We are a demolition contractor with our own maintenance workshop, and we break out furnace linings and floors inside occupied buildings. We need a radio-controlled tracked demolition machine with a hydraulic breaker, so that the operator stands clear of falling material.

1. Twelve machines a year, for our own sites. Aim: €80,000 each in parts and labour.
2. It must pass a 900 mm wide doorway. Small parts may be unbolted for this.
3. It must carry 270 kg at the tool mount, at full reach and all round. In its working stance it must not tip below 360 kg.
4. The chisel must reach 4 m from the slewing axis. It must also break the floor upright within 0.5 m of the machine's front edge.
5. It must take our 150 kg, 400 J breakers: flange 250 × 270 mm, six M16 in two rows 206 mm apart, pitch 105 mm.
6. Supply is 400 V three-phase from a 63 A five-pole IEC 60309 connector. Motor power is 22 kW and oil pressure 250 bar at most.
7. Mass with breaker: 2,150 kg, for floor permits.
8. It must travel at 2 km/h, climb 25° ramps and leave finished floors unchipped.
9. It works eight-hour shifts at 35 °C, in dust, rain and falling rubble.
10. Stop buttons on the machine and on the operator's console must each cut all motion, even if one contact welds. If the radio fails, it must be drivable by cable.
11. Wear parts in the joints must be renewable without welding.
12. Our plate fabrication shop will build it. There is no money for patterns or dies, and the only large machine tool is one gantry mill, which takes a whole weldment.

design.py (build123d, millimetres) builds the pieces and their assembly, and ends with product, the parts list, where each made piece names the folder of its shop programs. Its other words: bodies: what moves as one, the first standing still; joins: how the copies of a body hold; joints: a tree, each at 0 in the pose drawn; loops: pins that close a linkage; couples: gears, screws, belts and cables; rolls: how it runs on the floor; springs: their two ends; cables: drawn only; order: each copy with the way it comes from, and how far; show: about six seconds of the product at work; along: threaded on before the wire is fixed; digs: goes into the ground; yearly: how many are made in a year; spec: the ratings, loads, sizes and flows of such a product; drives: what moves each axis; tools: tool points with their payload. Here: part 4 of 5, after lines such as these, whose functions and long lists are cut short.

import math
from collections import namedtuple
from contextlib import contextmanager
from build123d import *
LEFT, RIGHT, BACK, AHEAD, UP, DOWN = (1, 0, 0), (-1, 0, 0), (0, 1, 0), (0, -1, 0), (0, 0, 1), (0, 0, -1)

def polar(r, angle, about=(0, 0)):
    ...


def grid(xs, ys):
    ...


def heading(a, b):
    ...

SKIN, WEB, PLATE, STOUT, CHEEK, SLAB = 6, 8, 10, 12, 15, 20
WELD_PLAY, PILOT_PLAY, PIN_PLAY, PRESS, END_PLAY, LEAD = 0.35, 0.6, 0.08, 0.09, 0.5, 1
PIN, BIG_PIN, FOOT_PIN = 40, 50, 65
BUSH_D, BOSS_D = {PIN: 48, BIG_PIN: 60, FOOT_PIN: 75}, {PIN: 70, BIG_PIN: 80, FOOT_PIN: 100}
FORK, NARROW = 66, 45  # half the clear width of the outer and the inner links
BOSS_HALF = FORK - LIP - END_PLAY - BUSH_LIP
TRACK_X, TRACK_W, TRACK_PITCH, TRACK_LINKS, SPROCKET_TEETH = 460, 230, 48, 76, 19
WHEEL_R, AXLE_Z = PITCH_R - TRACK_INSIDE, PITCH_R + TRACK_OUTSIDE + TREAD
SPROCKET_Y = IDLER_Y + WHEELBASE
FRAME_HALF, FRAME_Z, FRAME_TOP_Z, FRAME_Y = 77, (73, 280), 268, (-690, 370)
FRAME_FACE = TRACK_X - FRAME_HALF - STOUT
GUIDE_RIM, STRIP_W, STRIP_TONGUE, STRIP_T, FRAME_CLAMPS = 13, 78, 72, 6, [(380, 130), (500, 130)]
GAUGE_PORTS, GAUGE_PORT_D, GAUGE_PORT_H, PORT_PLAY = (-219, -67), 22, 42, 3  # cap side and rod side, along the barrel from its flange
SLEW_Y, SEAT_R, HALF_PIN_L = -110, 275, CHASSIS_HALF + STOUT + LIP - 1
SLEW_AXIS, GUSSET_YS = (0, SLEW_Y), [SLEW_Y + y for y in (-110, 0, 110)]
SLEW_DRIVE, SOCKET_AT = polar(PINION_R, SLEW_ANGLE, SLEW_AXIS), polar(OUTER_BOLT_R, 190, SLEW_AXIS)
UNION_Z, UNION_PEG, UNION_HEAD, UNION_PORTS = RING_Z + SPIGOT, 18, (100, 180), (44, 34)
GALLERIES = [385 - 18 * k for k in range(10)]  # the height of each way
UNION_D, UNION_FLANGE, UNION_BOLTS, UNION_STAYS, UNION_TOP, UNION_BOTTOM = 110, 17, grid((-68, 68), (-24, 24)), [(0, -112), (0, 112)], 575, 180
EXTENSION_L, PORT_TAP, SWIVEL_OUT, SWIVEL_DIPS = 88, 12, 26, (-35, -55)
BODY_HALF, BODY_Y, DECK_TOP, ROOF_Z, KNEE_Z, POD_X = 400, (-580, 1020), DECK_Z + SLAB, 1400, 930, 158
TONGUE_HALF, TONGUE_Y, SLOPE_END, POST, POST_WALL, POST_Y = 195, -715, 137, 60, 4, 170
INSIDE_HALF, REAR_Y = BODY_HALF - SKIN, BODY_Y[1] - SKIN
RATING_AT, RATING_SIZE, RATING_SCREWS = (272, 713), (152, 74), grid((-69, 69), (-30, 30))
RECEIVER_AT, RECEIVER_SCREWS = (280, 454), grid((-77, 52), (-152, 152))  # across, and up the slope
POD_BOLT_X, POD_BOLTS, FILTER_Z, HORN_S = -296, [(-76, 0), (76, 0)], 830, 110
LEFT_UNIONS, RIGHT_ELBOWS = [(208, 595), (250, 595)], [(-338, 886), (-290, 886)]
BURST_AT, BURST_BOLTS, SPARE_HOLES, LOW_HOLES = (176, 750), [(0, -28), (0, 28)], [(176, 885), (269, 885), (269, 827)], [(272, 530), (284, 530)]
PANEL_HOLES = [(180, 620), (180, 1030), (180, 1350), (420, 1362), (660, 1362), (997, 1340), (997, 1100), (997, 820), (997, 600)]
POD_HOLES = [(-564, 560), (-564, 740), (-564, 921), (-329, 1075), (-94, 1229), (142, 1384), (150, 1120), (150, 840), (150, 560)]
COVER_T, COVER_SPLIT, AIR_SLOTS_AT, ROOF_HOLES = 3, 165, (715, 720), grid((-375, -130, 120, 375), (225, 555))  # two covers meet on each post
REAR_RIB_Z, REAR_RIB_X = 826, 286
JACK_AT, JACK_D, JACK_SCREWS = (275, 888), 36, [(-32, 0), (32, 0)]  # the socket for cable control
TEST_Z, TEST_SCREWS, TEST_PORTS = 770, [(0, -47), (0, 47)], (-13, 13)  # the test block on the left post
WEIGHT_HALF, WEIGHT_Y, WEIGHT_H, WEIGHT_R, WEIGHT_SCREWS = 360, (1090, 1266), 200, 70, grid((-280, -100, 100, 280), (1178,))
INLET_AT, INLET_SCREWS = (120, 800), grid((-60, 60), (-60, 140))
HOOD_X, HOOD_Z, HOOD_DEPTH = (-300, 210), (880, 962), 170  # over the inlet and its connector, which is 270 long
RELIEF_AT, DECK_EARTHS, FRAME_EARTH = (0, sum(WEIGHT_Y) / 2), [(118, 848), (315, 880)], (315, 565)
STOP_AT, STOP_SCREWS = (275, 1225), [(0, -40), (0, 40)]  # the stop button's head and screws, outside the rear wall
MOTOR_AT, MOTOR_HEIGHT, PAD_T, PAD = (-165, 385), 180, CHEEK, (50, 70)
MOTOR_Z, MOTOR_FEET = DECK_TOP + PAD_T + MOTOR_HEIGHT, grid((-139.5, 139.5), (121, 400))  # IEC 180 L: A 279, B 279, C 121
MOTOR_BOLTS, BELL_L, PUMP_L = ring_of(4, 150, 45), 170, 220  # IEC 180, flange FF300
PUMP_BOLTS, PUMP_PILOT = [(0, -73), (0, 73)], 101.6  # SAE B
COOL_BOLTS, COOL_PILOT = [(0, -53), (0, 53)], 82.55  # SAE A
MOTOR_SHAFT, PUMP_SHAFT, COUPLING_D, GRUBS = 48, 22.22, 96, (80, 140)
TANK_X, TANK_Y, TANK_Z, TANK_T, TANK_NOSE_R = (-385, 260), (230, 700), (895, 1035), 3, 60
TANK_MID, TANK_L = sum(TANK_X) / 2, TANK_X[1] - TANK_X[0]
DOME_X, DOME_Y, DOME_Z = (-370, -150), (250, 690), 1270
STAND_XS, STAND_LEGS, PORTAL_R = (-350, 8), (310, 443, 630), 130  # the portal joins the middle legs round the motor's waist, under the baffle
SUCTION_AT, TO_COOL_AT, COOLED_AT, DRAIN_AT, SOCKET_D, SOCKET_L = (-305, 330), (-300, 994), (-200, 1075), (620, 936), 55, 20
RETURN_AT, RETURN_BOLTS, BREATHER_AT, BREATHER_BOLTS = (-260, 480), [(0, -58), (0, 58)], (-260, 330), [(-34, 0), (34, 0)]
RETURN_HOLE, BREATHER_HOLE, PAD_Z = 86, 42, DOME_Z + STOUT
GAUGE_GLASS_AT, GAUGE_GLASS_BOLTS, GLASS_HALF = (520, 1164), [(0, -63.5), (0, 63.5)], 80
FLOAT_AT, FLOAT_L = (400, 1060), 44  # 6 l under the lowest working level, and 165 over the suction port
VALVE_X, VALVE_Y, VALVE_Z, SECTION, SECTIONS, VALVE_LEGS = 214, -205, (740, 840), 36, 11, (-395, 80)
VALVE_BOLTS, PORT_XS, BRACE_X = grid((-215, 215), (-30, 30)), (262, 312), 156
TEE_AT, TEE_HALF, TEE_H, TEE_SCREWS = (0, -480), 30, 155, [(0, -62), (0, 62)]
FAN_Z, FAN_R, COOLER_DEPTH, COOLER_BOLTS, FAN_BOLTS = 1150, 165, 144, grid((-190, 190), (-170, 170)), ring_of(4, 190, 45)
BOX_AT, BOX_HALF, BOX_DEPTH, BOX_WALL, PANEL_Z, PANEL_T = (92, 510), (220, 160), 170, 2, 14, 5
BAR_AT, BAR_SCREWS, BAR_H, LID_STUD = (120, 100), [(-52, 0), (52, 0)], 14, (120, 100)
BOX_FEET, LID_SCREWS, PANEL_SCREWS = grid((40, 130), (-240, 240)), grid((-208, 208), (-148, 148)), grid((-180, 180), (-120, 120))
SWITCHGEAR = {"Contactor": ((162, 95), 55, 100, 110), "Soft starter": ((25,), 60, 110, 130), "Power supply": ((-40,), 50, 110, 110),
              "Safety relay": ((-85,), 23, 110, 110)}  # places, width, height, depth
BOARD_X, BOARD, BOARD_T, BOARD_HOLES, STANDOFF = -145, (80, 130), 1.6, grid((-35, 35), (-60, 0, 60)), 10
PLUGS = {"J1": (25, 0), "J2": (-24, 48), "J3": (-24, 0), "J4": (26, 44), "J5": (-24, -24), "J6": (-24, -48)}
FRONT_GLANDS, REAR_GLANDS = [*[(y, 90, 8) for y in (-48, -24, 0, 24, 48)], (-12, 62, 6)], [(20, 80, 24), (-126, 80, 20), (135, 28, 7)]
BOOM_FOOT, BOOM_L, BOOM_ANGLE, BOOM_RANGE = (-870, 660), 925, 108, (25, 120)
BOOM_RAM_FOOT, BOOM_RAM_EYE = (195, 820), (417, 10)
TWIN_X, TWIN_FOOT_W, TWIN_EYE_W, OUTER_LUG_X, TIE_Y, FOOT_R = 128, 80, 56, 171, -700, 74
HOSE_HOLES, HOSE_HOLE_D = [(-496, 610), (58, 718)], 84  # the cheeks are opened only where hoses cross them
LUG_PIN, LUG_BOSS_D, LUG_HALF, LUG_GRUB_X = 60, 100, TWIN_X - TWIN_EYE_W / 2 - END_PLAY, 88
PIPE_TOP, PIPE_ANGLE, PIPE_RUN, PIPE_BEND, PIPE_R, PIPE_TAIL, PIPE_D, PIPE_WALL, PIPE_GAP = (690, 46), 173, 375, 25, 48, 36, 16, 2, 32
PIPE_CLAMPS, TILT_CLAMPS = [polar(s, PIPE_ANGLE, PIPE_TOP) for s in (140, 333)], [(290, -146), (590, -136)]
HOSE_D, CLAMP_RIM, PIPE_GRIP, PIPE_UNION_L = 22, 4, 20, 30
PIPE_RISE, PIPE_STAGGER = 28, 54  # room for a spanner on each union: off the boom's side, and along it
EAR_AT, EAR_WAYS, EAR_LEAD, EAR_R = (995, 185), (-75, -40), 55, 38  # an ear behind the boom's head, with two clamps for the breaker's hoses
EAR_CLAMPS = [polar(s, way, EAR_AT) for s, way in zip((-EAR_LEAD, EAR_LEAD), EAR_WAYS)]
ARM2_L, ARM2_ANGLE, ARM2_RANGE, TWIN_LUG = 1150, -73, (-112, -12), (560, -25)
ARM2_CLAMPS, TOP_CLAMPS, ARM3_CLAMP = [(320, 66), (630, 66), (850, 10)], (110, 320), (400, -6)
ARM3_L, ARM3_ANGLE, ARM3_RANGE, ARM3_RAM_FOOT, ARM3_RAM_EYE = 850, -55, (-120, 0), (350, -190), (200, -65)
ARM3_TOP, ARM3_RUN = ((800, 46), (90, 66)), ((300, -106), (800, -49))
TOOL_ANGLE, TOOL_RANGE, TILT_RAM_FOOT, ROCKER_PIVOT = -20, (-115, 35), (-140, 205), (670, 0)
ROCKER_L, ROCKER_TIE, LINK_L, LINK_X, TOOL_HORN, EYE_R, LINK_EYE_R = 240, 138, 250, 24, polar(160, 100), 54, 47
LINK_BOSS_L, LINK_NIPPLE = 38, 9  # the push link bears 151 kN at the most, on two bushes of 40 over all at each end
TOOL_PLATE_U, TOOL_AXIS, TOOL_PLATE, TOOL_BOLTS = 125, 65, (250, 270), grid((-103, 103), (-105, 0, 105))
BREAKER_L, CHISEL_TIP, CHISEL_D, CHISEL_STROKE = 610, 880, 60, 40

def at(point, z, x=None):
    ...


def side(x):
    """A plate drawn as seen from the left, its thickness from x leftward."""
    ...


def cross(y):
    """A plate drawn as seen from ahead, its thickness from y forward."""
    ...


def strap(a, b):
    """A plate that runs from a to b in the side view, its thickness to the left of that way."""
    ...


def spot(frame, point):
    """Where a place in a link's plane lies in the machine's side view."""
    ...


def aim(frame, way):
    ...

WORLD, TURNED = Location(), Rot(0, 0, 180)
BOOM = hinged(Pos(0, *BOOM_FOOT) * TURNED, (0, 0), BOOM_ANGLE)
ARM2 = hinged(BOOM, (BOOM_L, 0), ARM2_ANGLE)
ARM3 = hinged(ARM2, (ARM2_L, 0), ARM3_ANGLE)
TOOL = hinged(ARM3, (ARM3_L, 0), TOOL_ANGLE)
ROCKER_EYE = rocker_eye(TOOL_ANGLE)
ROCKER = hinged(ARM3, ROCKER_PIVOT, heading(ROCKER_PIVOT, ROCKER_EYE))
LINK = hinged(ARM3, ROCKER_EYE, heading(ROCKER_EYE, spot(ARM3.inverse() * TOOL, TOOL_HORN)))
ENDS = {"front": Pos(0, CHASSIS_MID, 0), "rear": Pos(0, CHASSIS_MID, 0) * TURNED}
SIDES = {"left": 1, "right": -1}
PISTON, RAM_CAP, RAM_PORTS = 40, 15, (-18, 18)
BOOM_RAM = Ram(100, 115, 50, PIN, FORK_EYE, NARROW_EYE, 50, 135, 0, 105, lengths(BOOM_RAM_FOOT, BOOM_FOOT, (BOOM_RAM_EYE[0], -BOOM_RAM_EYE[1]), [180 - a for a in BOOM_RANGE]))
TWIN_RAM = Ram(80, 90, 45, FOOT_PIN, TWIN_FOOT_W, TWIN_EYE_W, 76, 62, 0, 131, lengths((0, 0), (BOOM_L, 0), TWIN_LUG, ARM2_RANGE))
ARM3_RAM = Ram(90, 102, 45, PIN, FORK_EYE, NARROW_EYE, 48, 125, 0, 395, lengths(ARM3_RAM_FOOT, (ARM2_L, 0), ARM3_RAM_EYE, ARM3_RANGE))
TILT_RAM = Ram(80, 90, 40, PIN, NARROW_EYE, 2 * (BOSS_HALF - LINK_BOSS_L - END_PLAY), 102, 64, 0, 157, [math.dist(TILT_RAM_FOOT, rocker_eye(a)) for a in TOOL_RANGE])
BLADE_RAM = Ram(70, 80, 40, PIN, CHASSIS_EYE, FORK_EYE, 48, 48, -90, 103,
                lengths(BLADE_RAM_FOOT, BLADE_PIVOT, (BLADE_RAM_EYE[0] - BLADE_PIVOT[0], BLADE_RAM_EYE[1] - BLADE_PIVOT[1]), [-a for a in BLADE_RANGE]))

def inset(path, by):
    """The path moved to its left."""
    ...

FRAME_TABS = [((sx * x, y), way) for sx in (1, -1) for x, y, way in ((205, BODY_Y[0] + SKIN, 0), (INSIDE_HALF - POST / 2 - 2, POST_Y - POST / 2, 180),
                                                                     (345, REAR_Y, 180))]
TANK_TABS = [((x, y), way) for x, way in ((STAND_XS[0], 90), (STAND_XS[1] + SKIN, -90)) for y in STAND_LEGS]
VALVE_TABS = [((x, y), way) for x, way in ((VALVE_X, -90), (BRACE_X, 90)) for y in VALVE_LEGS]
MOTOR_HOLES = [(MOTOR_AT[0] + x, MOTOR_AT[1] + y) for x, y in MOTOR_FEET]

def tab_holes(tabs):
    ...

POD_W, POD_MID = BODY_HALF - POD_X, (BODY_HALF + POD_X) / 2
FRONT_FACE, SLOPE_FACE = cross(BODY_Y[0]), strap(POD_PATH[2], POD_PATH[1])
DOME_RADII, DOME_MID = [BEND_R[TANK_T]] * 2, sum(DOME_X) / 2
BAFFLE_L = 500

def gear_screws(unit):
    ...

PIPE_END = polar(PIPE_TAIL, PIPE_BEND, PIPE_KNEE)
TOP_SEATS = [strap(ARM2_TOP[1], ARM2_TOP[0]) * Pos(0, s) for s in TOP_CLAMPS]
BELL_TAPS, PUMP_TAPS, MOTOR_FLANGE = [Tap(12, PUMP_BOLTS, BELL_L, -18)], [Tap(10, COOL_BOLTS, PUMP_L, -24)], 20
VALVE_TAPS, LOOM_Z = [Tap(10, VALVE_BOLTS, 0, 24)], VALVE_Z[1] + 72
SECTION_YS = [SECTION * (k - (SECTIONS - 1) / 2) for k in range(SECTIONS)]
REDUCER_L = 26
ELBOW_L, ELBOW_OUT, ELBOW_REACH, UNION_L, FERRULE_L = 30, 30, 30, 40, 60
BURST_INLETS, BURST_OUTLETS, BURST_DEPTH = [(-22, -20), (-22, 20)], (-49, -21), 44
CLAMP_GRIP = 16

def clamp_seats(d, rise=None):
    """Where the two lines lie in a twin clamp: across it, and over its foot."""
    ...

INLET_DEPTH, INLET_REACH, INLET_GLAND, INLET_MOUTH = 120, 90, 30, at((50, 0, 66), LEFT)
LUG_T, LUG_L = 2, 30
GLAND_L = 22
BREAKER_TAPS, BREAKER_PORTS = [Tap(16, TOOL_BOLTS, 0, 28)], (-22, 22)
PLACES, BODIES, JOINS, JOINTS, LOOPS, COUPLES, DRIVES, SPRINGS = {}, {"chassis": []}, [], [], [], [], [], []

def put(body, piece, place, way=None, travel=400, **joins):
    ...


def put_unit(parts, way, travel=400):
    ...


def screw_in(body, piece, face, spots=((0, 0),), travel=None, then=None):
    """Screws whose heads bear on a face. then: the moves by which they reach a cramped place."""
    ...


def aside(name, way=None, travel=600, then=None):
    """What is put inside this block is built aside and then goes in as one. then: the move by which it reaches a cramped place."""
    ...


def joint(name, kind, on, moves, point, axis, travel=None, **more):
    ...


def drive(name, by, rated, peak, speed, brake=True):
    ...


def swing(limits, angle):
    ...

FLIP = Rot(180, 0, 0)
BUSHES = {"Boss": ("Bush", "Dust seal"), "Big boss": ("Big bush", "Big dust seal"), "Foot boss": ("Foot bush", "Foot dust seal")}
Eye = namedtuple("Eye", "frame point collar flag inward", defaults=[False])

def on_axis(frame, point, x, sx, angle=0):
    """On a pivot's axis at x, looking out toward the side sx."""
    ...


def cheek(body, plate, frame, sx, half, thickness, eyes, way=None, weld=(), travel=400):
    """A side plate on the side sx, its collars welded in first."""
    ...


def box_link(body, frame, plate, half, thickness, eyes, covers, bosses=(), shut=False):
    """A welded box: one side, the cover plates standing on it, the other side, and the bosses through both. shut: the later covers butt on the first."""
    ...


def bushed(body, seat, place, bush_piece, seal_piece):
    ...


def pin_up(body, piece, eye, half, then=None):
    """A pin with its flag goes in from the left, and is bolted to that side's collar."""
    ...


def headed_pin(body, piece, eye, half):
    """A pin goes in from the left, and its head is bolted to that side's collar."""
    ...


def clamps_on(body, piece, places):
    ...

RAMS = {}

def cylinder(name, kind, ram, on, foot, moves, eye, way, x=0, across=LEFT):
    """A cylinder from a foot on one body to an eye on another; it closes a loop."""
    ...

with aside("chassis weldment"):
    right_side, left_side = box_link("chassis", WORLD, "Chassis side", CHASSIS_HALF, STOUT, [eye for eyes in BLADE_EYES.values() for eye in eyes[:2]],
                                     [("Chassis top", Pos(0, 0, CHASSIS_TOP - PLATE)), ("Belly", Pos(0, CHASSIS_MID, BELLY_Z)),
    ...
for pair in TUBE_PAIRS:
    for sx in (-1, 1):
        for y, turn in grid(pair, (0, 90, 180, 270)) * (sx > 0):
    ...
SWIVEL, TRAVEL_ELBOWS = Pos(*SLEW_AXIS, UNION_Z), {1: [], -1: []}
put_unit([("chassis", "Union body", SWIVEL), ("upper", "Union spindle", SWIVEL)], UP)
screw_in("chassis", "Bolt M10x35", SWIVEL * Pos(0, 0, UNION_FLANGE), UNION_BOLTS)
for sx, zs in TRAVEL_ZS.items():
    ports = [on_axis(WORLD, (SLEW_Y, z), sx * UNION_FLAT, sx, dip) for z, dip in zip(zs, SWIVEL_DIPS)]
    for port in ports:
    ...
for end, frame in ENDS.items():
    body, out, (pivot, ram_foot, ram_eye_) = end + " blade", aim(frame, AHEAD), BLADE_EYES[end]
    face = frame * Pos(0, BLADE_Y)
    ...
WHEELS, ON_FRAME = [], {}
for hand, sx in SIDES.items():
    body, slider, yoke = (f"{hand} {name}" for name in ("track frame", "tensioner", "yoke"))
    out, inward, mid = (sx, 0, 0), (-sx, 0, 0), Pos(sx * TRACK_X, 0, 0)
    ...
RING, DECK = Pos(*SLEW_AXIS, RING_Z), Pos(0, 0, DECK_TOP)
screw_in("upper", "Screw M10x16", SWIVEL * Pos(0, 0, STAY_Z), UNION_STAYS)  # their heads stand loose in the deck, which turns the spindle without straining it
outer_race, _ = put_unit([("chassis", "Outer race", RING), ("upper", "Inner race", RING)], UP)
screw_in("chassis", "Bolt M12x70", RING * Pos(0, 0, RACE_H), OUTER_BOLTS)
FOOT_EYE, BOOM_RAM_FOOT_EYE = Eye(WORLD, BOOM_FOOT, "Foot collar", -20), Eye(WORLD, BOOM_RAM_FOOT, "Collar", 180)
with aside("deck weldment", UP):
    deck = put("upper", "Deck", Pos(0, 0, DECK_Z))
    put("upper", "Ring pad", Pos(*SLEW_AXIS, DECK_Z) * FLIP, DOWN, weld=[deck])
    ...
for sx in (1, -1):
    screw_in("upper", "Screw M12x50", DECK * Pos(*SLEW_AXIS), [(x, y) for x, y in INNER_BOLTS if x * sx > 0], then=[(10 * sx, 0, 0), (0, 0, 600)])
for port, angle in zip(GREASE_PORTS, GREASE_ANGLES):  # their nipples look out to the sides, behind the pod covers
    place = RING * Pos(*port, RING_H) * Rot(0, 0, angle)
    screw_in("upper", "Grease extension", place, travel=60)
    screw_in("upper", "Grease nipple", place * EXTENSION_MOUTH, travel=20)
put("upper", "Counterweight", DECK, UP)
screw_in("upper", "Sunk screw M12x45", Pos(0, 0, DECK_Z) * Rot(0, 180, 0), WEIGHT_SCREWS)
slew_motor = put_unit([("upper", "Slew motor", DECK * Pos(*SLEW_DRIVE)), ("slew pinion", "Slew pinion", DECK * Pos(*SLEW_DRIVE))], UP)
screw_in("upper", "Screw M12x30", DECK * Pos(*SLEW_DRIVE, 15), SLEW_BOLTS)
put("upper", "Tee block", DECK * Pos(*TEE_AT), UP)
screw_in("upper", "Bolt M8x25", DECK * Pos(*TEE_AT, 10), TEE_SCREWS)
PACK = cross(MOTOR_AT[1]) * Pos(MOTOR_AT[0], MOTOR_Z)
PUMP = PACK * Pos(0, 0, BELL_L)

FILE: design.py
for hole in MOTOR_HOLES:
    put("upper", "Motor pad", DECK * Pos(*hole), UP)
with aside("power pack", (-1, 0, 1)):
    motor = put_unit([("upper", "Motor", PACK), ("pump drive", "Motor rotor", PACK)], None)
    put("pump drive", "Coupling", PACK, AHEAD)
    screw_in("pump drive", "Grub screw M8x20", PACK * at((0, MOTOR_SHAFT / 2 + 20, GRUBS[0]), BACK))
    put("upper", "Bell housing", PACK, AHEAD)
    screw_in("upper", "Bolt M16x60", PACK * Pos(0, 0, 15), MOTOR_BOLTS)
    for x, y in MOTOR_BOLTS:
        screw_in("upper", "Lock nut M16", PACK * Pos(x, y, -MOTOR_FLANGE) * FLIP, travel=27, then=[aim(PACK, (x, y, 0))])
    put_unit([("upper", "Main pump", PUMP), ("pump drive", "Pump shaft", PUMP)], AHEAD)
    screw_in("upper", "Bolt M12x30", PUMP * Pos(0, 0, 15), PUMP_BOLTS)
    screw_in("pump drive", "Grub screw M8x35", PACK * at((0, PUMP_SHAFT / 2 + 35, GRUBS[1]), BACK), travel=120)
    put("upper", "Cooling pump", PUMP * Pos(0, 0, PUMP_L), AHEAD)
    screw_in("upper", "Screw M10x30", PUMP * Pos(0, 0, PUMP_L + 12), COOL_BOLTS)
for feet, way in ((MOTOR_HOLES[:2], [(-300, 0, 0)]), (MOTOR_HOLES[2:], [(70, 0, 0), (0, 0, 500)])):
    screw_in("upper", "Bolt M12x50", DECK * Pos(0, 0, PAD_T + 20), feet, then=way)
joint("pump drive", "hinge", "upper", "pump drive", PACK.position, AHEAD)
drive("pump drive", motor, 143, 330, 8820, brake=False)


def foot_tabs(tabs, plates):
    for (root, way), plate in zip(tabs, plates):
        place = DECK * Pos(*root) * Rot(0, 0, way)
        put("upper", "Foot tab", place, aim(place, BACK), 60, weld=[plate])


# Tank
GLASS, FLOAT, DRAIN = (side(x - 4) * Pos(*point) for x, point in ((DOME_X[1], GAUGE_GLASS_AT), (DOME_X[1], FLOAT_AT), (TANK_X[1], DRAIN_AT)))
SUCTION, TO_COOL, COOLED = Pos(*SUCTION_AT, TANK_Z[0]) * FLIP, cross(TANK_Y[0]) * Pos(*TO_COOL_AT), cross(DOME_Y[1]) * Pos(*COOLED_AT) * FLIP
with aside("tank", UP):
    trough = put("upper", "Tank trough", side(TANK_MID))
    ends = [put("upper", piece, side(x), UP, weld=[trough]) for piece, x in (("Tank end", TANK_X[0] + 4), ("Tank drain end", TANK_X[1] - 4 - SKIN))]
    put("upper", "Tank baffle", cross(STAND_LEGS[1] + TANK_T / 2) * Pos(TANK_X[0] + 4 + SKIN + BAFFLE_L / 2, TANK_Z[0] + TANK_T), UP, weld=[trough, ends[0]])
    lid = put("upper", "Tank lid", Pos(0, 0, TANK_Z[1] - SKIN), UP, weld=[trough, *ends])
    with aside("tank dome", UP):
        dome = put("upper", "Dome shell", side(DOME_MID), weld=[lid])
        for piece, x in (("Dome end", DOME_X[0] + 4), ("Dome gauge end", DOME_X[1] - 4 - PLATE)):
            put("upper", piece, side(x), DOWN, weld=[dome, lid])
        put("upper", "Tank pad", Pos(0, 0, DOME_Z), UP, weld=[dome])
    for place, plate in ((DRAIN, ends[1]), (SUCTION, trough), (TO_COOL, trough), (COOLED, dome)):
        put("upper", "Tank socket", place, aim(place, UP), weld=[plate])
    stands = [put("upper", "Tank stand", side(x), DOWN, weld=[trough]) for x in STAND_XS]
    put("upper", "Tank portal", cross(STAND_LEGS[1] + PLATE / 2), DOWN, weld=[trough, *stands])
    foot_tabs(TANK_TABS, [stand for stand in stands for _ in STAND_LEGS])
for tabs, way in ((TANK_TABS[:3], [(-300, 0, 0)]), (TANK_TABS[3:], [(0, 0, 200), (400, 0, 0)])):
    screw_in("upper", "Bolt M10x30", DECK * Pos(0, 0, CHEEK), tab_holes(tabs), then=way)
put("upper", "Return filter", Pos(*RETURN_AT, PAD_Z), UP)
screw_in("upper", "Bolt M8x20", Pos(*RETURN_AT, PAD_Z + 12), RETURN_BOLTS)
put("upper", "Breather", Pos(*BREATHER_AT, PAD_Z), UP)
screw_in("upper", "Screw M6x12", Pos(*BREATHER_AT, PAD_Z + 4), BREATHER_BOLTS)
put("upper", "Level gauge", GLASS, LEFT)
screw_in("upper", "Banjo bolt", GLASS * Pos(0, 0, 19), GAUGE_GLASS_BOLTS, 40)
screw_in("upper", "Float switch", FLOAT, travel=90)
screw_in("upper", "Drain plug", DRAIN * Pos(0, 0, SOCKET_L), travel=30)
for place in (TO_COOL, COOLED):
    screw_in("upper", "Reducer", place * Pos(0, 0, SOCKET_L), travel=30)

# Control box
BOX = side(BOX_AT[0]) * Pos(BOX_AT[1], DECK_TOP + BOX_HALF[1])
PANEL = BOX * Pos(0, 0, PANEL_Z + PANEL_T)
RELAYS = PANEL * Pos(BOARD_X, 0, STANDOFF)
with aside("control box", LEFT):
    put("upper", "Control box", BOX)
    put("upper", "Panel", BOX * Pos(0, 0, PANEL_Z), LEFT)
    screw_in("upper", "Screw M6x12", PANEL, PANEL_SCREWS)
    for unit, (xs, *_) in SWITCHGEAR.items():
        for x in xs:
            put("upper", unit, PANEL * Pos(x, 0), LEFT)
        screw_in("upper", "Screw M5x12", PANEL * Pos(0, 0, 7), gear_screws(unit))
    put("upper", "Earth bar", PANEL * Pos(*BAR_AT), LEFT)
    screw_in("upper", "Screw M5x12", PANEL * Pos(*BAR_AT, 7), BAR_SCREWS)
    screw_in("upper", "Standoff", PANEL * Pos(BOARD_X, 0), BOARD_HOLES, 20)
    put("upper", "Relay board", RELAYS, LEFT)
    screw_in("upper", "Screw M3x6", RELAYS * Pos(0, 0, BOARD_T), BOARD_HOLES)
    put("upper", "Box lid", BOX * Pos(0, 0, BOX_DEPTH), LEFT)
    screw_in("upper", "Button screw M6x16", BOX * Pos(0, 0, BOX_DEPTH + 4), LID_SCREWS)
for feet, sy in ((BOX_FEET[::2], -1), (BOX_FEET[1::2], 1)):
    screw_in("upper", "Bolt M8x20", DECK * Pos(*BOX_AT, 4), feet, then=[(0, 50 * sy, 0), (400, 0, 0)])

# Valve block
VALVES = side(VALVE_X) * Pos(VALVE_Y, sum(VALVE_Z) / 2)
with aside("valve unit", UP):
    stand = put("upper", "Valve stand", side(VALVE_X - PLATE))
    foot_tabs(VALVE_TABS, [stand, stand, *[put("upper", "Valve brace", cross(y + PLATE / 2), RIGHT, weld=[stand]) for y in VALVE_LEGS]])
    put("upper", "Valve block", VALVES, LEFT)
    screw_in("upper", "Bolt M10x30", VALVES * Pos(0, 0, -PLATE) * FLIP, VALVE_BOLTS)
for tabs, way in ((VALVE_TABS[:2], (300, 0, 0)), (VALVE_TABS[2:], (0, 0, 500))):
    screw_in("upper", "Bolt M10x30", DECK * Pos(0, 0, CHEEK), tab_holes(tabs), then=[way])

# Boom cylinder
boom_ram = cylinder("boom", "Boom", BOOM_RAM, "upper", BOOM_RAM_FOOT, "boom", spot(BOOM, BOOM_RAM_EYE), (0, -0.6, 1))
pin_up("upper", "Fork pin", BOOM_RAM_FOOT_EYE, FORK)

# Body frame, with all that hangs in it
REAR_INSIDE, REAR_OUTSIDE = cross(REAR_Y), at((0, BODY_Y[1], 0), BACK, RIGHT)
COOLER = REAR_INSIDE * Pos(0, FAN_Z)
FAN = COOLER * Pos(0, 0, COOLER_DEPTH)
behind = lambda face, point: face * Pos(*point, -SKIN) * Rot(0, 180, 0)
RECEIVER, HORN, FILTER = behind(SLOPE_FACE, RECEIVER_AT), behind(SLOPE_FACE, (POD_BOLT_X, HORN_S)), behind(FRONT_FACE, (POD_BOLT_X, FILTER_Z))
INLET, STOP, JACK = (REAR_OUTSIDE * Pos(-x, z) for x, z in (INLET_AT, STOP_AT, JACK_AT))
TEST = cross(POST_Y - POST / 2) * Pos(INSIDE_HALF - POST / 2, TEST_Z)
with aside("body frame", UP, 1000):
    rear = put("upper", "Rear wall", cross(BODY_Y[1]))
    frames = [put("upper", "Side frame", side(x), (sx, 0, 0), weld=[rear]) for sx, x in ((1, INSIDE_HALF), (-1, -BODY_HALF))]
    bar = put("upper", "Cross bar", side(-INSIDE_HALF) * Pos(POST_Y, ROOF_Z - SKIN - POST / 2), UP, weld=frames)
    posts = [put("upper", "Post", DECK * Pos(sx * (INSIDE_HALF - POST / 2), POST_Y), DOWN, 900, weld=[bar, frame]) for sx, frame in zip((1, -1), frames)]
    put("upper", "Roof", Pos(0, 0, ROOF_Z - SKIN), UP, weld=[rear, *frames])
    fronts = [put("upper", piece, side(sx * POD_MID), (0, -1, 1), weld=[bar, frame]) for piece, sx, frame in zip(("Left pod front", "Right pod front"), (1, -1), frames)]
    for x, sx, front in zip((POD_X, -POD_X - SKIN), (1, -1), fronts):
        put("upper", "Pod web", side(x), (-sx, 0, 0), 100, weld=[front, bar])
    rib_x = (INSIDE_HALF + REAR_RIB_X) / 2
    put("upper", "Rear rib", Pos(rib_x, REAR_Y, REAR_RIB_Z) * TURNED, AHEAD, 100, weld=[rear])
    put("upper", "Inlet hood", cross(BODY_Y[1] + HOOD_DEPTH / 2), BACK, 100, weld=[rear])
    foot_tabs(FRAME_TABS, [plate for front, post in zip(fronts, posts) for plate in (front, post, rear)])
    put("upper", "Test block", TEST, AHEAD, 100)
    screw_in("upper", "Screw M5x12", TEST * Pos(0, 0, 7), TEST_SCREWS, then=[(0, -100, 0), (300, 0, 0)])
    put("upper", "Oil cooler", COOLER, DOWN, 900)
    screw_in("upper", "Bolt M8x20", REAR_OUTSIDE * Pos(0, FAN_Z), COOLER_BOLTS)
    fan = put_unit([("upper", "Fan guard", FAN), ("fan", "Fan wheel", FAN)], AHEAD, 200)
    screw_in("upper", "Screw M6x16", FAN * Pos(0, 0, 4), FAN_BOLTS)
    put("upper", "Receiver", RECEIVER, aim(RECEIVER, UP), 200)
    screw_in("upper", "Button screw M6x16", SLOPE_FACE * Pos(*RECEIVER_AT), RECEIVER_SCREWS)
    put("upper", "Horn", HORN, aim(HORN, UP), 200)
    screw_in("upper", "Bolt M10x20", SLOPE_FACE * Pos(POD_BOLT_X, HORN_S), POD_BOLTS)
    put("upper", "Pressure filter", FILTER, BACK, 200)
    screw_in("upper", "Bolt M10x20", FRONT_FACE * Pos(POD_BOLT_X, FILTER_Z), POD_BOLTS)
for (x, y), (_, way) in zip(tab_holes(FRAME_TABS), FRAME_TABS):
    screw_in("upper", "Bolt M10x30", DECK * Pos(x, y, CHEEK), then=[(*polar(40, way + 90), 0), (math.copysign(300, x), 0, 0)])
joint("fan", "hinge", "upper", "fan", FAN.position, AHEAD)
drive("fan", fan, 0.5, 1, 15000, brake=False)
for piece, points in (("Bulkhead union", LEFT_UNIONS), ("Breaker elbow", RIGHT_ELBOWS)):
    for place in (FRONT_FACE * Pos(*point) * Rot(0, 0, 90) for point in points):
        put("upper", piece, place, AHEAD, 60)
        screw_in("upper", "Nut M20", place * Pos(0, 0, -SKIN) * FLIP, travel=28)
BURST = FRONT_FACE * Pos(*BURST_AT)
put("upper", "Burst valve", BURST, AHEAD, 100)

screw_in("upper", "Screw M8x60", BURST * Pos(0, 0, BURST_DEPTH), BURST_BOLTS)
screw_in("upper", "Lock nut M8", BURST * Pos(0, 0, -SKIN) * FLIP, BURST_BOLTS, 20)
put("upper", "Rating plate", FRONT_FACE * Pos(*RATING_AT), AHEAD, 100)
screw_in("upper", "Button screw M4x8", FRONT_FACE * Pos(*RATING_AT, 1.5), RATING_SCREWS)
for piece, place, screws in (("Inlet", INLET, INLET_SCREWS), ("Stop button", STOP, STOP_SCREWS), ("Control socket", JACK, JACK_SCREWS)):
    put("upper", piece, place, BACK, 100)
    screw_in("upper", "Screw M6x16", place * Pos(0, 0, 8), screws)
screw_in("upper", "Eye bolt", DECK * Pos(*RELIEF_AT, WEIGHT_H), travel=25, then=[(0, 200, 0)])  # takes the trailing cable's pull

# Earth lugs, each on bare metal under a screw of its own
LUGS = [*[DECK * Pos(*point) * Rot(0, 0, -90) for point in DECK_EARTHS], REAR_INSIDE * Pos(*FRAME_EARTH) * Rot(0, 0, 120)]
for place, bolt in zip(LUGS, ("Bolt M8x16", "Bolt M8x16", "Bolt M8x20")):
    put("upper", "Cable lug", place, aim(place, UP), 40)
    screw_in("upper", bolt, place * Pos(0, 0, LUG_T))
screw_in("upper", "Lock nut M8", REAR_OUTSIDE * Pos(-FRAME_EARTH[0], FRAME_EARTH[1]), travel=14, then=[(200, 0, 0)])

# Boom
BOSS_EYE = Eye(BOOM, BOOM_RAM_EYE, "Collar", -90)
PIPE_FACE = on_axis(BOOM, PIPE_TOP, NARROW + PLATE, 1, PIPE_ANGLE)
PIPES = [PIPE_FACE * Pos(share * PIPE_STAGGER, *seat) for share, seat in zip((0.5, -0.5), clamp_seats(PIPE_D, PIPE_RISE))]
PIPE_ENDS = [[pipe * at((0, 0, 0), RIGHT, BACK), pipe * at((*PIPE_END, 0), (*polar(1, PIPE_BEND), 0), (*polar(1, PIPE_BEND + 90), 0))] for pipe in PIPES]
with aside("boom", AHEAD):
    box_link("boom", BOOM, ("Right boom side", "Left boom side"), NARROW, PLATE, [BOSS_EYE],
             [("Boom front", side(0)), ("Boom back", side(0)), ("Boom heel", side(0))],
             [("Foot boss", (0, 0), BOSS_HALF), ("Big boss", (BOOM_L, 0), BOSS_HALF)], shut=True)
    screw_in("boom", "Grease nipple", BOOM * at((0, -BOSS_D[FOOT_PIN] / 2, 0), AHEAD), travel=60)
    clamps = [on_axis(BOOM, point, NARROW + PLATE, 1, PIPE_ANGLE) for point in PIPE_CLAMPS]
    with aside("boom pipes", LEFT):
        held = [put("boom", "Boom clamp", clamps[1])]
        pipes = [put("boom", "Boom pipe", place, aim(place, LEFT), 400, clamp=held) for place in PIPES[::-1]]
        put("boom", "Boom clamp", clamps[0], aim(PIPE_FACE, RIGHT), clamp=pipes)
        for end, piece in enumerate(("Hose union", "Pipe union")):
            for k in (end, 1 - end):  # the pipe that stands back first
                put("boom", piece, PIPE_ENDS[k][end], aim(PIPE_ENDS[k][end], UP), 40, crimp=[pipes[1 - k]])  # its cutting ring bites the pipe
    for place in clamps:
        screw_in("boom", "Screw M8x25", place * Pos(0, 0, CLAMP_GRIP), travel=55)
    ON_BOOM = clamps_on("boom", "Pipe clamp", [on_axis(BOOM, point, -NARROW - PLATE, -1, heading(*TILT_CLAMPS)) for point in TILT_CLAMPS])
    ON_EAR = clamps_on("boom", "Hose clamp", [on_axis(BOOM, point, -NARROW - PLATE, -1, way) for point, way in zip(EAR_CLAMPS, EAR_WAYS)])
pin_up("boom", "Narrow pin", BOSS_EYE, NARROW)
joint("boom", "hinge", "upper", "boom", (0, *BOOM_FOOT), RIGHT, swing(BOOM_RANGE, BOOM_ANGLE))
drive("boom", boom_ram, 24000, 60000, 20)

# Second arm, lifted by the twin cylinders
ELBOW_EYE, WRIST_EYE = Eye(ARM2, (0, 0), "Big collar", 0), Eye(ARM2, (ARM2_L, 0), "Big collar", 180)
LUG_BOSS = on_axis(ARM2, TWIN_LUG, -LUG_HALF, 1, 120)  # its grub screws bear where the cylinders do not bend the pin
ARM3_FOOT_EYE = Eye(ARM2, ARM3_RAM_FOOT, "Collar", 110)
for hand, sx in SIDES.items():
    ram = cylinder(hand + " twin", "Twin", TWIN_RAM, "upper", BOOM_FOOT, "second arm", spot(ARM2, TWIN_LUG), AHEAD, sx * TWIN_X)
pin_up("upper", "Foot pin", FOOT_EYE, OUTER_LUG_X)
with aside("second arm", aim(ARM2, BACK)):
    plates = box_link("second arm", ARM2, "Second arm side", FORK, WEB, [ELBOW_EYE, WRIST_EYE, ARM3_FOOT_EYE],
                      [("Second arm top", side(0)), ("Second arm bottom", side(0))], shut=True)
    put("second arm", "Lug boss", LUG_BOSS, LEFT, weld=plates)
    ON_ARM2 = {sx: clamps_on("second arm", "Pipe clamp", [on_axis(ARM2, point, sx * (FORK + WEB), sx) for point in ARM2_CLAMPS[:count]])
               for sx, count in ((1, 2), (-1, 3))}
    ON_TOP = clamps_on("second arm", "Hose clamp", [ARM2 * seat * Rot(0, 0, 90) for seat in TOP_SEATS])
    third_ram = cylinder("third arm", "Third arm", ARM3_RAM, "second arm", spot(ARM2, ARM3_RAM_FOOT), "third arm", spot(ARM3, ARM3_RAM_EYE), aim(ARM2, DOWN),
                         across=RIGHT)
    pin_up("second arm", "Fork pin", ARM3_FOOT_EYE, FORK)
pin_up("second arm", "Elbow pin", ELBOW_EYE, FORK)
lug_half = TWIN_X + TWIN_EYE_W / 2 + END_PLAY
put("second arm", "Lug pin", on_axis(ARM2, TWIN_LUG, -lug_half, 1), LEFT)
for sx in (1, -1):
    cap = on_axis(ARM2, TWIN_LUG, sx * lug_half, sx)
    screw_in("second arm", "Grub screw M10x20", LUG_BOSS * at(((LUG_PIN - PIN_PLAY) / 2 + 20, 0, LUG_HALF + sx * LUG_GRUB_X), LEFT))
    put("second arm", "Pin cap", cap, (sx, 0, 0), 60)
    screw_in("second arm", "Bolt M12x30", cap * Pos(0, 0, WEB))
joint("second arm", "hinge", "boom", "second arm", ARM2.position, RIGHT, swing(ARM2_RANGE, ARM2_ANGLE))
drive("second arm", ram, 15000, 80000, 19)  # both cylinders together; one is named

# Third arm
HEEL_EYE, TILT_FOOT_EYE = Eye(ARM3, ARM3_RAM_EYE, "Collar", 0), Eye(ARM3, TILT_RAM_FOOT, "Collar", -30)
with aside("third arm", aim(ARM2, BACK)):
    box_link("third arm", ARM3, "Third arm side", NARROW, WEB, [HEEL_EYE, TILT_FOOT_EYE],
             [("Third arm top", strap(*ARM3_TOP)), ("Third arm bottom", side(0))],
             [("Big boss", (0, 0), BOSS_HALF), ("Boss", ROCKER_PIVOT, BOSS_HALF), ("Boss", (ARM3_L, 0), BOSS_HALF)], shut=True)
    ON_ARM3 = clamps_on("third arm", "Hose clamp", [on_axis(ARM3, ARM3_CLAMP, NARROW + WEB, 1)])
pin_up("second arm", "Elbow pin", WRIST_EYE, FORK)
pin_up("third arm", "Narrow pin", HEEL_EYE, NARROW)
joint("third arm", "hinge", "second arm", "third arm", ARM3.position, RIGHT, swing(ARM3_RANGE, ARM3_ANGLE))
drive("third arm", third_ram, 10000, 26000, 30)

# Tool linkage and breaker
ROCKER_EYES = [Eye(ROCKER, (0, 0), "Collar", 0), Eye(ROCKER, (ROCKER_L, 0), "Rocker collar", 180)]
TOOL_EYES = [Eye(TOOL, (0, 0), "Collar", 30), Eye(TOOL, TOOL_HORN, "Collar", -30)]
BREAKER = TOOL * at((0, TOOL_PLATE_U + CHEEK, TOOL_AXIS), BACK, RIGHT)
with aside("rocker", aim(ROCKER, BACK)):
    box_link("rocker", ROCKER, "Rocker side", FORK, PLATE, ROCKER_EYES, [("Rocker tie", Pos(0, ROCKER_TIE - 14, -PLATE / 2))])
pin_up("rocker", "Fork pin", ROCKER_EYES[0], FORK)
ram = cylinder("tilt", "Tilt", TILT_RAM, "third arm", spot(ARM3, TILT_RAM_FOOT), "rocker", spot(ARM3, ROCKER_EYE), aim(ARM3, UP))
pin_up("third arm", "Narrow pin", TILT_FOOT_EYE, NARROW)
with aside("tool", aim(TOOL, BACK)):
    base = put("tool", "Tool plate", BREAKER * Pos(0, 0, -CHEEK))
    for sx in (1, -1):
        cheek("tool", "Tool cheek", TOOL, sx, FORK, PLATE, TOOL_EYES, weld=[base])
    breaker = put_unit([("tool", "Breaker", BREAKER), ("chisel", "Chisel", BREAKER)], aim(TOOL, BACK))
    screw_in("tool", "Bolt M16x40", BREAKER * Pos(0, 0, -CHEEK) * FLIP, TOOL_BOLTS)
pin_up("tool", "Fork pin", TOOL_EYES[0], FORK)
with aside("push link", aim(LINK, UP)):
    web = put("push link", "Link web", LINK * Pos(0, 70, -STOUT / 2))
    links = [put("push link", "Link side", LINK * side(x), (sx, 0, 0), weld=[web]) for sx, x in ((1, -LINK_X - CHEEK), (-1, LINK_X))]
    tube = put("push link", "Boss", on_axis(LINK, (LINK_L, 0), -BOSS_HALF, 1), LEFT, weld=links)
    ends = [on_axis(LINK, (0, 0), sx * BOSS_HALF, -sx, 90) for sx in (1, -1)]
    halves = [put("push link", "Link boss", end, aim(end, DOWN), 60, weld=[link]) for end, link in zip(ends, links)]
    for sx, end, half in zip((1, -1), ends, halves):
        bushed("push link", tube, on_axis(LINK, (LINK_L, 0), sx * BOSS_HALF, -sx), *BUSHES["Boss"])
        bushed("push link", half, end, "Link bush", "Dust seal")
        screw_in("push link", "Grease nipple", end * at((BOSS_D[PIN] / 2, 0, LINK_NIPPLE), LEFT), travel=20)
headed_pin("rocker", "Rocker pin", ROCKER_EYES[1], FORK)
pin_up("tool", "Fork pin", TOOL_EYES[1], FORK)
joint("tool tilt", "hinge", "third arm", "tool", TOOL.position, RIGHT, swing(TOOL_RANGE, TOOL_ANGLE))
joint("rocker", "hinge", "third arm", "rocker", ROCKER.position, RIGHT)
joint("push link", "hinge", "rocker", "push link", LINK.position, RIGHT)
LOOPS.append({"between": ["push link", "tool"], "at": (0, *spot(TOOL, TOOL_HORN)), "axis": LEFT})
joint("chisel", "slide", "tool", "chisel", BREAKER.position, aim(TOOL, BACK), [-CHISEL_STROKE, 0])
drive("tool tilt", ram, 6000, 16000, 50)
drive("chisel", breaker, 10000, 20000, 1200, brake=False)

# Covers of sides and roof, which go on last
for sx in (1, -1):
    for piece, spots in (("Side cover", PANEL_HOLES), ("Pod cover", POD_HOLES)):
        put("upper", piece, side(BODY_HALF if sx > 0 else -BODY_HALF - COVER_T), (sx, 0, 0))
        screw_in("upper", "Screw M5x8", on_axis(WORLD, (0, 0), sx * (BODY_HALF + COVER_T), sx), [(y, sx * z) for y, z in spots])
put("upper", "Roof cover", Pos(0, 0, ROOF_Z), UP)
screw_in("upper", "Button screw M6x16", Pos(0, 0, ROOF_Z + SKIN), ROOF_HOLES)


# ---------------------------------------------------------------- hoses and cables

CABLES, HOSE, WIRE, EARTH, BEND = [], "black rubber", "dark grey plastic", "#6fa332 plastic", 3.6  # BEND: radius in diameters


def rounded(corners, r):
    """Places and directions along straights whose corners are rounded."""
    ways = [(b - a).normalized() for a, b in zip(corners, corners[1:])]
    marks = [(corners[0], ways[0])]
    for corner, before, after in zip(corners[1:], ways, ways[1:]):
        half = math.radians(before.get_angle(after)) / 2
        if half > 0.01:
            middle = [(corner + (after - before).normalized() * r * (1 / math.cos(half) - 1), (before + after).normalized())] if half > 0.4 else []
            marks += [(corner - before * r * math.tan(half), before), *middle, (corner + after * r * math.tan(half), after)]
    return marks + [(corners[-1], ways[-1])]


def line(d, *runs, finish=HOSE, bend=BEND, **bends):
    """Each run is a body and the corners that lie on it; from one run to the next the line hangs free. bends: another radius on the body named."""
    through = [[body, place, way] for body, *corners in runs for place, way in rounded([Vector(c) for c in corners], bends.get(body, bend) * d)]
    CABLES.append({"d": d, "finish": finish, "through": through})


def wire(d, *corners):
    line(d, ("upper", *corners), finish=WIRE)


def earth(d, *corners):
    line(d, ("upper", *corners), finish=EARTH, bend=4)


def of(frame, *points):
    return [(frame * Pos(*p)).position for p in points]


def beside(frame, x, *points):
    """Places in a link's plane, at x across the machine."""
    return [(x, *spot(frame, p)) for p in points]


def passing(frame, x, point, angle):
    return beside(frame, x, polar(-5, angle, point), polar(5, angle, point))


def clamped(places, d, k):
    return [end for place in places for end in of(place, *[(x, *clamp_seats(d)[k]) for x in (-45, 45)])]


def off_pipe(place, mouth, lead):
    return of(place, (0, 0, mouth), (0, 0, mouth + lead))


def from_valve(section, k, z):
    x, y = PORT_XS[k], VALVE_Y + SECTION_YS[section]
    return (x, y, VALVE_Z[0] - 16), (x, y, z)


def into_ram(name, ram, k, way, bow=0):
    """The last stretch of a hose: into the top or a side of a cylinder's load-holding valve. bow: it comes round the barrel, so far out."""
    port = Vector(20 * way[0], ram.tube / 2 + (14 if way[0] else 26), ram.valve + RAM_PORTS[k])
    outside = port + Vector(way) * (bow or 3)
    return name + " barrel", *of(RAMS[name] * Rot(0, 0, ram.clock), *([outside - Vector(0, 80, 0)] if bow else []), outside, port)


def from_union(angle, way, reach):
    return [(*polar(r, angle, SLEW_AXIS), GALLERIES[way]) for r in (UNION_D / 2, UNION_D / 2 + reach)]


FRONT, FEED_D, TIGHT = BODY_Y[0], 20, 3.5  # the feeds of boom and second arm have a bore of 12.7, and the hoses of 16 one of 9.5
SLACK_Y, SLACK_Z = -768, 478  # the loop that the third arm's hoses pay out as the boom is lowered
# Each breaker hose has a bow for the boom (corners along, across and over the ear's first clamp) and one for the second arm (places and headings)
BOOM_BOWS = [[(-155, 25, 190), (-190, 225, 250), (-195, 185, -50)], [(-155, 80, 235), (-190, 280, 295), (-175, 225, 15)]]
ARM2_BOWS = [[((265, 400), -18), ((420, 265), -50)], [((265, 430), -22), ((420, 275), -54)]]
TILT_BOW, TOOL_BOW = 170, 290  # slack for wrist and tool: the tilt hoses bow out so far from their ports, and the breaker's so far from its axis
for k, z in enumerate((665, 640)):  # the two lines of each section lie in two layers under the valve block
    # Third arm: through the left pod's front to the burst valve, along the boom's pipes, and round the elbow
    (x, low), inlet = LEFT_UNIONS[k], of(BURST, (*BURST_INLETS[1 - k], BURST_DEPTH + 16))[0]
    line(PIPE_D, ("upper", *from_valve(0, k, low), (x, -490, low), (x, FRONT + ELBOW_L, low)))
    line(PIPE_D, ("upper", (x, FRONT - UNION_L, low), (x + 10, -700 - 50 * k, low - 10), (inlet.X + 38 - 20 * k, -700 - 50 * k, inlet.Z), inlet))
    x, y, clear = BURST_AT[0] + BURST_OUTLETS[k], FRONT - BURST_DEPTH / 2, 118 + 26 * k
    line(PIPE_D, ("upper", (x, y, BURST_AT[1] - 42 - FERRULE_L), (x - 4, y, SLACK_Z), (clear, SLACK_Y, SLACK_Z), (clear, SLACK_Y, 640),
                  (clear - 6 - 16 * k, -670 - 30 * k, 710)),
         ("boom", *off_pipe(PIPE_ENDS[1 - k][1], PIPE_UNION_L, 2)[::-1]), bend=5)
    line(PIPE_D, ("boom", *off_pipe(PIPE_ENDS[k][0], PIPE_UNION_L + FERRULE_L, 5 + PIPE_STAGGER * (1 - k))),
         ("boom", *passing(BOOM, 92, polar(105 + 30 * k, 55, (BOOM_L, 0)), -10)),
         ("second arm", *clamped(ON_ARM2[1], PIPE_D, 1 - k), *beside(ARM2, 86, (745 + 32 * k, 50 + 32 * k), (745 + 32 * k, -20))),
         into_ram("third arm", ARM3_RAM, k, RIGHT, 74))

    # Second arm: to the tee block, and from there to both twin cylinders
    feed_z = 652 - 36 * k
    line(FEED_D, ("upper", *from_valve(1, k, feed_z), (TEE_AT[0], VALVE_Y + SECTION_YS[1], feed_z), (TEE_AT[0], TEE_AT[1] + 36, feed_z)), bend=TIGHT)
    for hand, sx in SIDES.items():
        y, low = HOSE_HOLES[0][0] + 32 * k - 16, HOSE_HOLES[0][1]
        line(PIPE_D, ("upper", (sx * TEE_HALF, y, low), (sx * (120 + 22 * k), y, low), (sx * (120 + 22 * k), -440, 950 + 40 * k), (sx * (124 + 18 * k), -560, 920 + 40 * k)),
             into_ram(hand + " twin", TWIN_RAM, k, BACK))

    # Tool tilt: up the right side of the boom and the second arm
    line(PIPE_D, ("upper", *from_valve(2, k, z - 4), (-104 - 20 * k, VALVE_Y + SECTION_YS[2], z - 4), (-94, -270 + 30 * k, 970 + 30 * k), (-94, -470, 970 + 30 * k),
                  (-94, -570, 860 + 40 * k)),
         ("boom", *beside(BOOM, -67, (163 + 32 * k, 10), (146 + 32 * k, -166 + 32 * k)), *clamped(ON_BOOM, PIPE_D, k)),
         ("boom", *passing(BOOM, -70, (765 - 24 * k, -20 + 22 * k), 52)), ("boom", *passing(BOOM, -103, polar(86 + 30 * k, 110, (BOOM_L, 0)), -5)),
         ("second arm", *clamped(ON_ARM2[-1], PIPE_D, k), *beside(ARM2, -112, (ARM2_L - 160, 32 * k - 6))),
         into_ram("tilt", TILT_RAM, 1 - k, RIGHT, TILT_BOW), **{"tilt barrel": 4.5})

    # Breaker: through the right pod's front, in one bow to the boom's ear and in another over its head, and along the outer arm
    (x, high), y, low = RIGHT_ELBOWS[1 - k], VALVE_Y + SECTION_YS[3], z - 30 - 8 * k
    line(HOSE_D, ("upper", *from_valve(3, k, low), (-150 - 32 * k, y, low), (-150 - 32 * k, y, high), (x, -480 + 30 * k, high), (x, FRONT + ELBOW_L, high)))
    across, out = clamp_seats(HOSE_D)[k]
    turn = inset([polar(-EAR_LEAD - 95, EAR_WAYS[0], EAR_AT), EAR_AT, polar(EAR_LEAD + 20, EAR_WAYS[1], EAR_AT)], across)
    line(HOSE_D, ("upper", *[(x, FRONT - ELBOW_OUT, high + ELBOW_REACH + FERRULE_L + rise) for rise in (0, 10)]),
         ("boom", *of(ON_EAR[0], *BOOM_BOWS[k]), *beside(BOOM, -NARROW - PLATE - out, *turn)),
         *[("second arm", *passing(ARM2, -across, point, angle)) for point, angle in ARM2_BOWS[k]],
         ("second arm", *clamped(ON_TOP, HOSE_D, 1 - k), *beside(ARM2, 115 - 20 * k, (ARM2_L - 160, 120 + 35 * k)), *beside(ARM2, 140, (ARM2_L - 75, 70 + 45 * k))),
         ("third arm", *clamped(ON_ARM3, HOSE_D, 1 - k), *beside(ARM3, 110, (ARM3_L - 300, 38 * k - 25))),
         ("tool", *of(BREAKER, (TOOL_BOW - 10, BREAKER_PORTS[k] - 20, 20), (TOOL_BOW, BREAKER_PORTS[k], 130), (105, BREAKER_PORTS[k], 130))), boom=5, tool=4.5)

    # Slew motor, rotary union and boom cylinder
    y, port = VALVE_Y + SECTION_YS[4], of(DECK * Pos(*SLEW_DRIVE), (30, 56, 233 - 36 * k))[0]
    line(PIPE_D, ("upper", *from_valve(4, k, z), (-115, y, z), (-195, y, port.Z), port))
    for way in range(5):
        port = (UNION_PORTS[0] * (k - 0.5), SLEW_Y + UNION_PORTS[1] * (way - 2))
        line(PIPE_D, ("upper", *from_valve(6 + way, k, z), (*port, z), (*port, UNION_TOP)))
    x, (body, _, port) = 121 - 25 * k, into_ram("boom", BOOM_RAM, k, LEFT)
    line(FEED_D, ("upper", *from_valve(5, k, feed_z), (x, VALVE_Y + SECTION_YS[5], feed_z), (x, VALVE_Y + SECTION_YS[5], 740)),
         (body, (x, port.Y - 80, port.Z), (x, port.Y, port.Z), port), bend=TIGHT)

    # Below the union, each way from a gallery of its own: gauge cylinders, blades and travel motors
    for flange in PLACES["Gauge barrel"]:  # steel tubes, as neither end moves
        port = of(flange, (0, GAUGE_PORT_H, GAUGE_PORTS[k]))[0]
        line(8, ("chassis", from_union(heading(SLEW_AXIS, (port.X, port.Y)), k, 0)[0], (port.X, port.Y, GALLERIES[k]), port), finish="zinc steel")
    for way, (end, frame) in zip((2 + k, 4 + k), ENDS.items()):
        start = from_union(heading((0, 0), aim(frame, AHEAD)) + 36 * k - 18, way, 60)
        line(12, ("chassis", *start, *of(frame, (30 * k - 10, -370 + 6 * k, 298), (74 + 22 * k, -450 + 6 * k, 298), (96 + 16 * k, -510 - 35 * k, 298 - 14 * k))),
             (end + " blade barrel", *of(RAMS[end + " blade"], *[(x, 2 - y, BLADE_RAM.valve + RAM_PORTS[k] - 2 * y) for x, y in ((74, 3), (66, 0))])))
    for hand, sx in SIDES.items():
        x, seat = sx * (FRAME_FACE - clamp_seats(PIPE_D)[0][1]), k if sx > 0 else 1 - k
        port, low = (sx * (TRACK_X - FRAME_HALF - 78), SPROCKET_Y - 20 + 40 * k), FRAME_CLAMPS[0][1] + PIPE_GAP * (0.5 - k)
        line(PIPE_D, ("chassis", *of(TRAVEL_ELBOWS[sx][k], *[(ELBOW_REACH + lead, 0, SWIVEL_OUT) for lead in (0, 20)])),
             (hand + " track frame", (x - 7 * sx, 72, low), (x - 7 * sx, 285, low), *clamped(ON_FRAME[sx], PIPE_D, seat),
              (x, 580 + 30 * k, low), (x, 620 + 50 * k, 278), (*port, 278), (*port, AXLE_Z + 40)))

# Suction, pressure, load signal, return and the pump's case drain; the cooling pump's own circuit through the filter and the cooler
PUMP_Y, COOLER_Y, FILTER_Y, VALVE_END = MOTOR_AT[1] - BELL_L, REAR_Y - COOLER_DEPTH, FRONT + SKIN + 126, VALVE_Y + SECTION * SECTIONS / 2 + 34
RETURN_Z, NIPPLE_END = PAD_Z + 36, (0, 0, SOCKET_L + REDUCER_L)

line(50, ("upper", (*SUCTION_AT, TANK_Z[0] - SOCKET_L), (SUCTION_AT[0], SUCTION_AT[1] - 20, MOTOR_Z), (SUCTION_AT[0], PUMP_Y - 90, MOTOR_Z)), bend=TIGHT)
line(24, ("upper", *of(PUMP, (74, 0, 150)), (125, 40, 708), (125, 212, 748), (290, 212, 790), (275, VALVE_END, 790)), bend=TIGHT)
line(10, ("upper", *of(PUMP, (74, 14, 176)), (-20, 32, 730), (165, 30, 735), (165, 130, 815), (240, 130, 815), (240, VALVE_END, 815)))
line(28, ("upper", (315, VALVE_END, 790), (315, 130, 790), (190, 150, 1200), (120, RETURN_AT[1], RETURN_Z), (RETURN_AT[0] + 64, RETURN_AT[1], RETURN_Z)))
for k, x in enumerate(TEST_PORTS):  # the pump's pressure and the load signal, to the test block
    port, end = of(TEST, (x, -68, 26))[0], (PORT_XS[k], VALVE_END - 17)
    line(10, ("upper", port, (port.X, port.Y, 590 - 20 * k), (*end, 590 - 20 * k), (*end, VALVE_Z[0] + 10)), bend=5)
line(16, ("upper", *of(PUMP, (20, 58, 120), (20, 1300 - MOTOR_Z, 120)), (DOME_X[1], 370, RETURN_Z), (*polar(48, -45, RETURN_AT), RETURN_Z)))
line(24, ("upper", *of(TO_COOL, NIPPLE_END), (TO_COOL_AT[0], -50, TO_COOL_AT[1]), (TO_COOL_AT[0], -50, MOTOR_Z), *of(PUMP, (-42, 0, PUMP_Y + 50))))
line(18, ("upper", *of(PUMP, (0, 40, PUMP_Y + 50)), (MOTOR_AT[0], -50, FILTER_Z), (POD_BOLT_X + 24, -260, FILTER_Z), (POD_BOLT_X + 24, FILTER_Y, FILTER_Z)))
line(18, ("upper", (POD_BOLT_X - 30, FILTER_Y, FILTER_Z), (POD_BOLT_X - 30, -200, FILTER_Z), (-118, 200, 1240), (-118, 700, 1240), (-198, 790, 1240), (-198, COOLER_Y, 1240)))
line(18, ("upper", (COOLED_AT[0], COOLER_Y, COOLED_AT[1]), *of(COOLED, NIPPLE_END)))

# Mains: from the inlet's isolator through both contactors and the soft starter to the motor, and the feed of the power supply
Edges = namedtuple("Edges", "x front rear top")
FIRST, SECOND, STARTER, SUPPLY, SAFETY = (Edges(x, x - width / 2, x + width / 2, height / 2) for xs, width, height, _ in SWITCHGEAR.values() for x in xs)
(inlet_y, depth, inlet_d), (motor_y, _, motor_d), (earth_y, earth_z, earth_d) = REAR_GLANDS
wire(inlet_d, *of(INLET, (0, 0, -INLET_GLAND), (0, 0, -INLET_GLAND - 45)), *of(BOX, (300, inlet_y, depth), (FIRST.rear, inlet_y, depth)))
for y, (a, b) in grid((-24, 0, 24), ((FIRST, SECOND), (SECOND, STARTER))):
    wire(8, *of(BOX, (a.front, y, depth), (b.rear, y, depth)))
wire(motor_d, *of(BOX, (STARTER.x, -STARTER.top, depth), (STARTER.x + 5, motor_y, depth), (325, motor_y, depth)), *of(PACK, (235, 200, -405), (104, 200, -405)))
wire(8, *of(BOX, (FIRST.x, -FIRST.top, 45), (FIRST.x, -95, 45), (SUPPLY.x + 12, -95, 45), (SUPPLY.x + 12, -SUPPLY.top, 45)))

# Earth: the green-yellow cores of the three mains cables, the lid, the deck and the body frame
BAR, TO_LUG = PANEL * Pos(*BAR_AT), [(LUG_L + 36, 0, 5), (LUG_L, 0, 5)]
earth(6, *of(INLET, (0, 0, -INLET_GLAND), (0, 0, -INLET_GLAND - 45)),
      *of(BOX, (300, inlet_y, depth), (204, inlet_y, depth), (204, BAR_AT[1], depth), (BAR_AT[0] + 30, BAR_AT[1], depth)), *of(BAR, (30, 0, BAR_H)))
for d, unit, x, z, terminal in ((6, STARTER, 20, 100, -16), (4, SUPPLY, 0, 75, -34)):
    earth(d, *of(BOX, (unit.x + x, unit.top, z), (unit.x + x, BAR_AT[1], z), (BAR_AT[0] + terminal, BAR_AT[1], z)), *of(BAR, (terminal, 0, BAR_H)))
earth(4, *of(BAR, (0, 0, BAR_H), (0, 0, 45), (0, 24, 85), (0, 0, 120)), *of(BOX, (*LID_STUD, BOX_DEPTH - 8)))
earth(earth_d, *of(BOX, *[(x, y, earth_z) for x, y in ((BAR_AT[0] + 18, BAR_AT[1] + 6), (BAR_AT[0] + 18, earth_y), (272, earth_y))]), *of(LUGS[0], *TO_LUG))
earth(earth_d, *of(LUGS[1], *TO_LUG[::-1]), (290, 820, 640), *of(LUGS[2], (LUG_L + 60, 0, 5), TO_LUG[1]))


def from_board(plug, z):
    """Up from a plug, to the depth z in the box."""
    return of(RELAYS, (*PLUGS[plug], BOARD_T + 8), (*PLUGS[plug], z - PANEL_Z - PANEL_T - STANDOFF))


def out_of_box(source, gland, reach):
    """From a plug of the board, or else from the safety relay."""
    y, z, _ = FRONT_GLANDS[gland]
    start = from_board(source, z) if source in PLUGS else of(BOX, (source.front, y, z))
    return [*start, *of(BOX, (-BOX_HALF[0] + 6, y, z), (-BOX_HALF[0] - GLAND_L - reach, y, z))]


def over_the_top(d, start, unit, y, z):
    wire(d, *start, *of(BOX, (unit.x, y, z), (unit.x, unit.top, z)))


# 24 V in the box, each a cable of two cores or more: the board's supply; the starter's supply and trip contact, and its run input from the second
# contactor; the safety relay's supply, and its leads to each contactor's coil and mirror contact
wire(7, *of(BOX, (SUPPLY.x - 12, -SUPPLY.top, 66), (SUPPLY.x - 12, -86, 66), (BOARD_X + PLUGS["J1"][0], -86, 66)), *from_board("J1", 66)[::-1])
over_the_top(6, [*from_board("J2", 62), *of(BOX, (BOARD_X + PLUGS["J2"][0], 92, 62))], STARTER, 92, 62)
wire(6, *of(BOX, (SECOND.front, 42, 50), (STARTER.rear, 42, 50)))
wire(6, *from_board("J4", 62), *of(BOX, (SAFETY.front, PLUGS["J4"][1], 62)))
for unit, z in ((FIRST, 86), (SECOND, 48)):
    over_the_top(6, of(BOX, (SAFETY.x, SAFETY.top, z), (SAFETY.x, 80, z)), unit, 80, z)

# 24 V outside it: stop button, valves and receiver from the safety relay; fan, thermostat and hot-oil contact from the board
wire(8, *out_of_box(SAFETY, 2, 34), (120, 234, 868), (120, 745, 868), (232, 800, 900), (232, 996, 1000), (232, 996, STOP_AT[1]), (STOP_AT[0] - 11, 996, STOP_AT[1]))
wire(8, *out_of_box("J6", 0, 34), (104, 234, 660), (104, 234, 868), (104, 735, 868), (0, 735, FAN_Z), *of(FAN, (0, 0, 50)))
GAUGE_FOOT = of(GLASS, (-7, -GLASS_HALF, 10), (7, -GLASS_HALF, 10))
wire(8, *out_of_box("J5", 1, 34), (275, 236, 656), (275, 290, 1046), (GAUGE_FOOT[0].X, GAUGE_FOOT[0].Y, 1046), GAUGE_FOOT[0])
wire(6, *out_of_box("J3", 5, 64), (290, 204, 680), (290, 310, 1046), (GAUGE_FOOT[1].X, GAUGE_FOOT[1].Y, 1046), GAUGE_FOOT[1])
wire(8, *out_of_box(SAFETY, 3, 34), (215, 242, 870), (205, 110, 870), (290, 50, LOOM_Z - 10), (290, VALVE_END - 34, LOOM_Z - 10))
GLANDS = [of(RECEIVER, (x, -202, 36), (x, -202 - lead, 36)) for x, lead in ((60, 70), (0, 50), (-60, 60))]
wire(8, *out_of_box(SAFETY, 4, 30), (180, 245, 850), (185, 100, 930), (190, -380, 930), *GLANDS[0][::-1])
wire(12, *GLANDS[1], (RECEIVER_AT[0], -385, LOOM_Z))
wire(7, *GLANDS[2], (360, -470, 900), (287, -470, 715), (287, -331, 715), (120, -331, 680), (-165, -331, 680), (-190, -430, 900), *of(HORN, (-20, 0, 90), (0, 0, 44)))
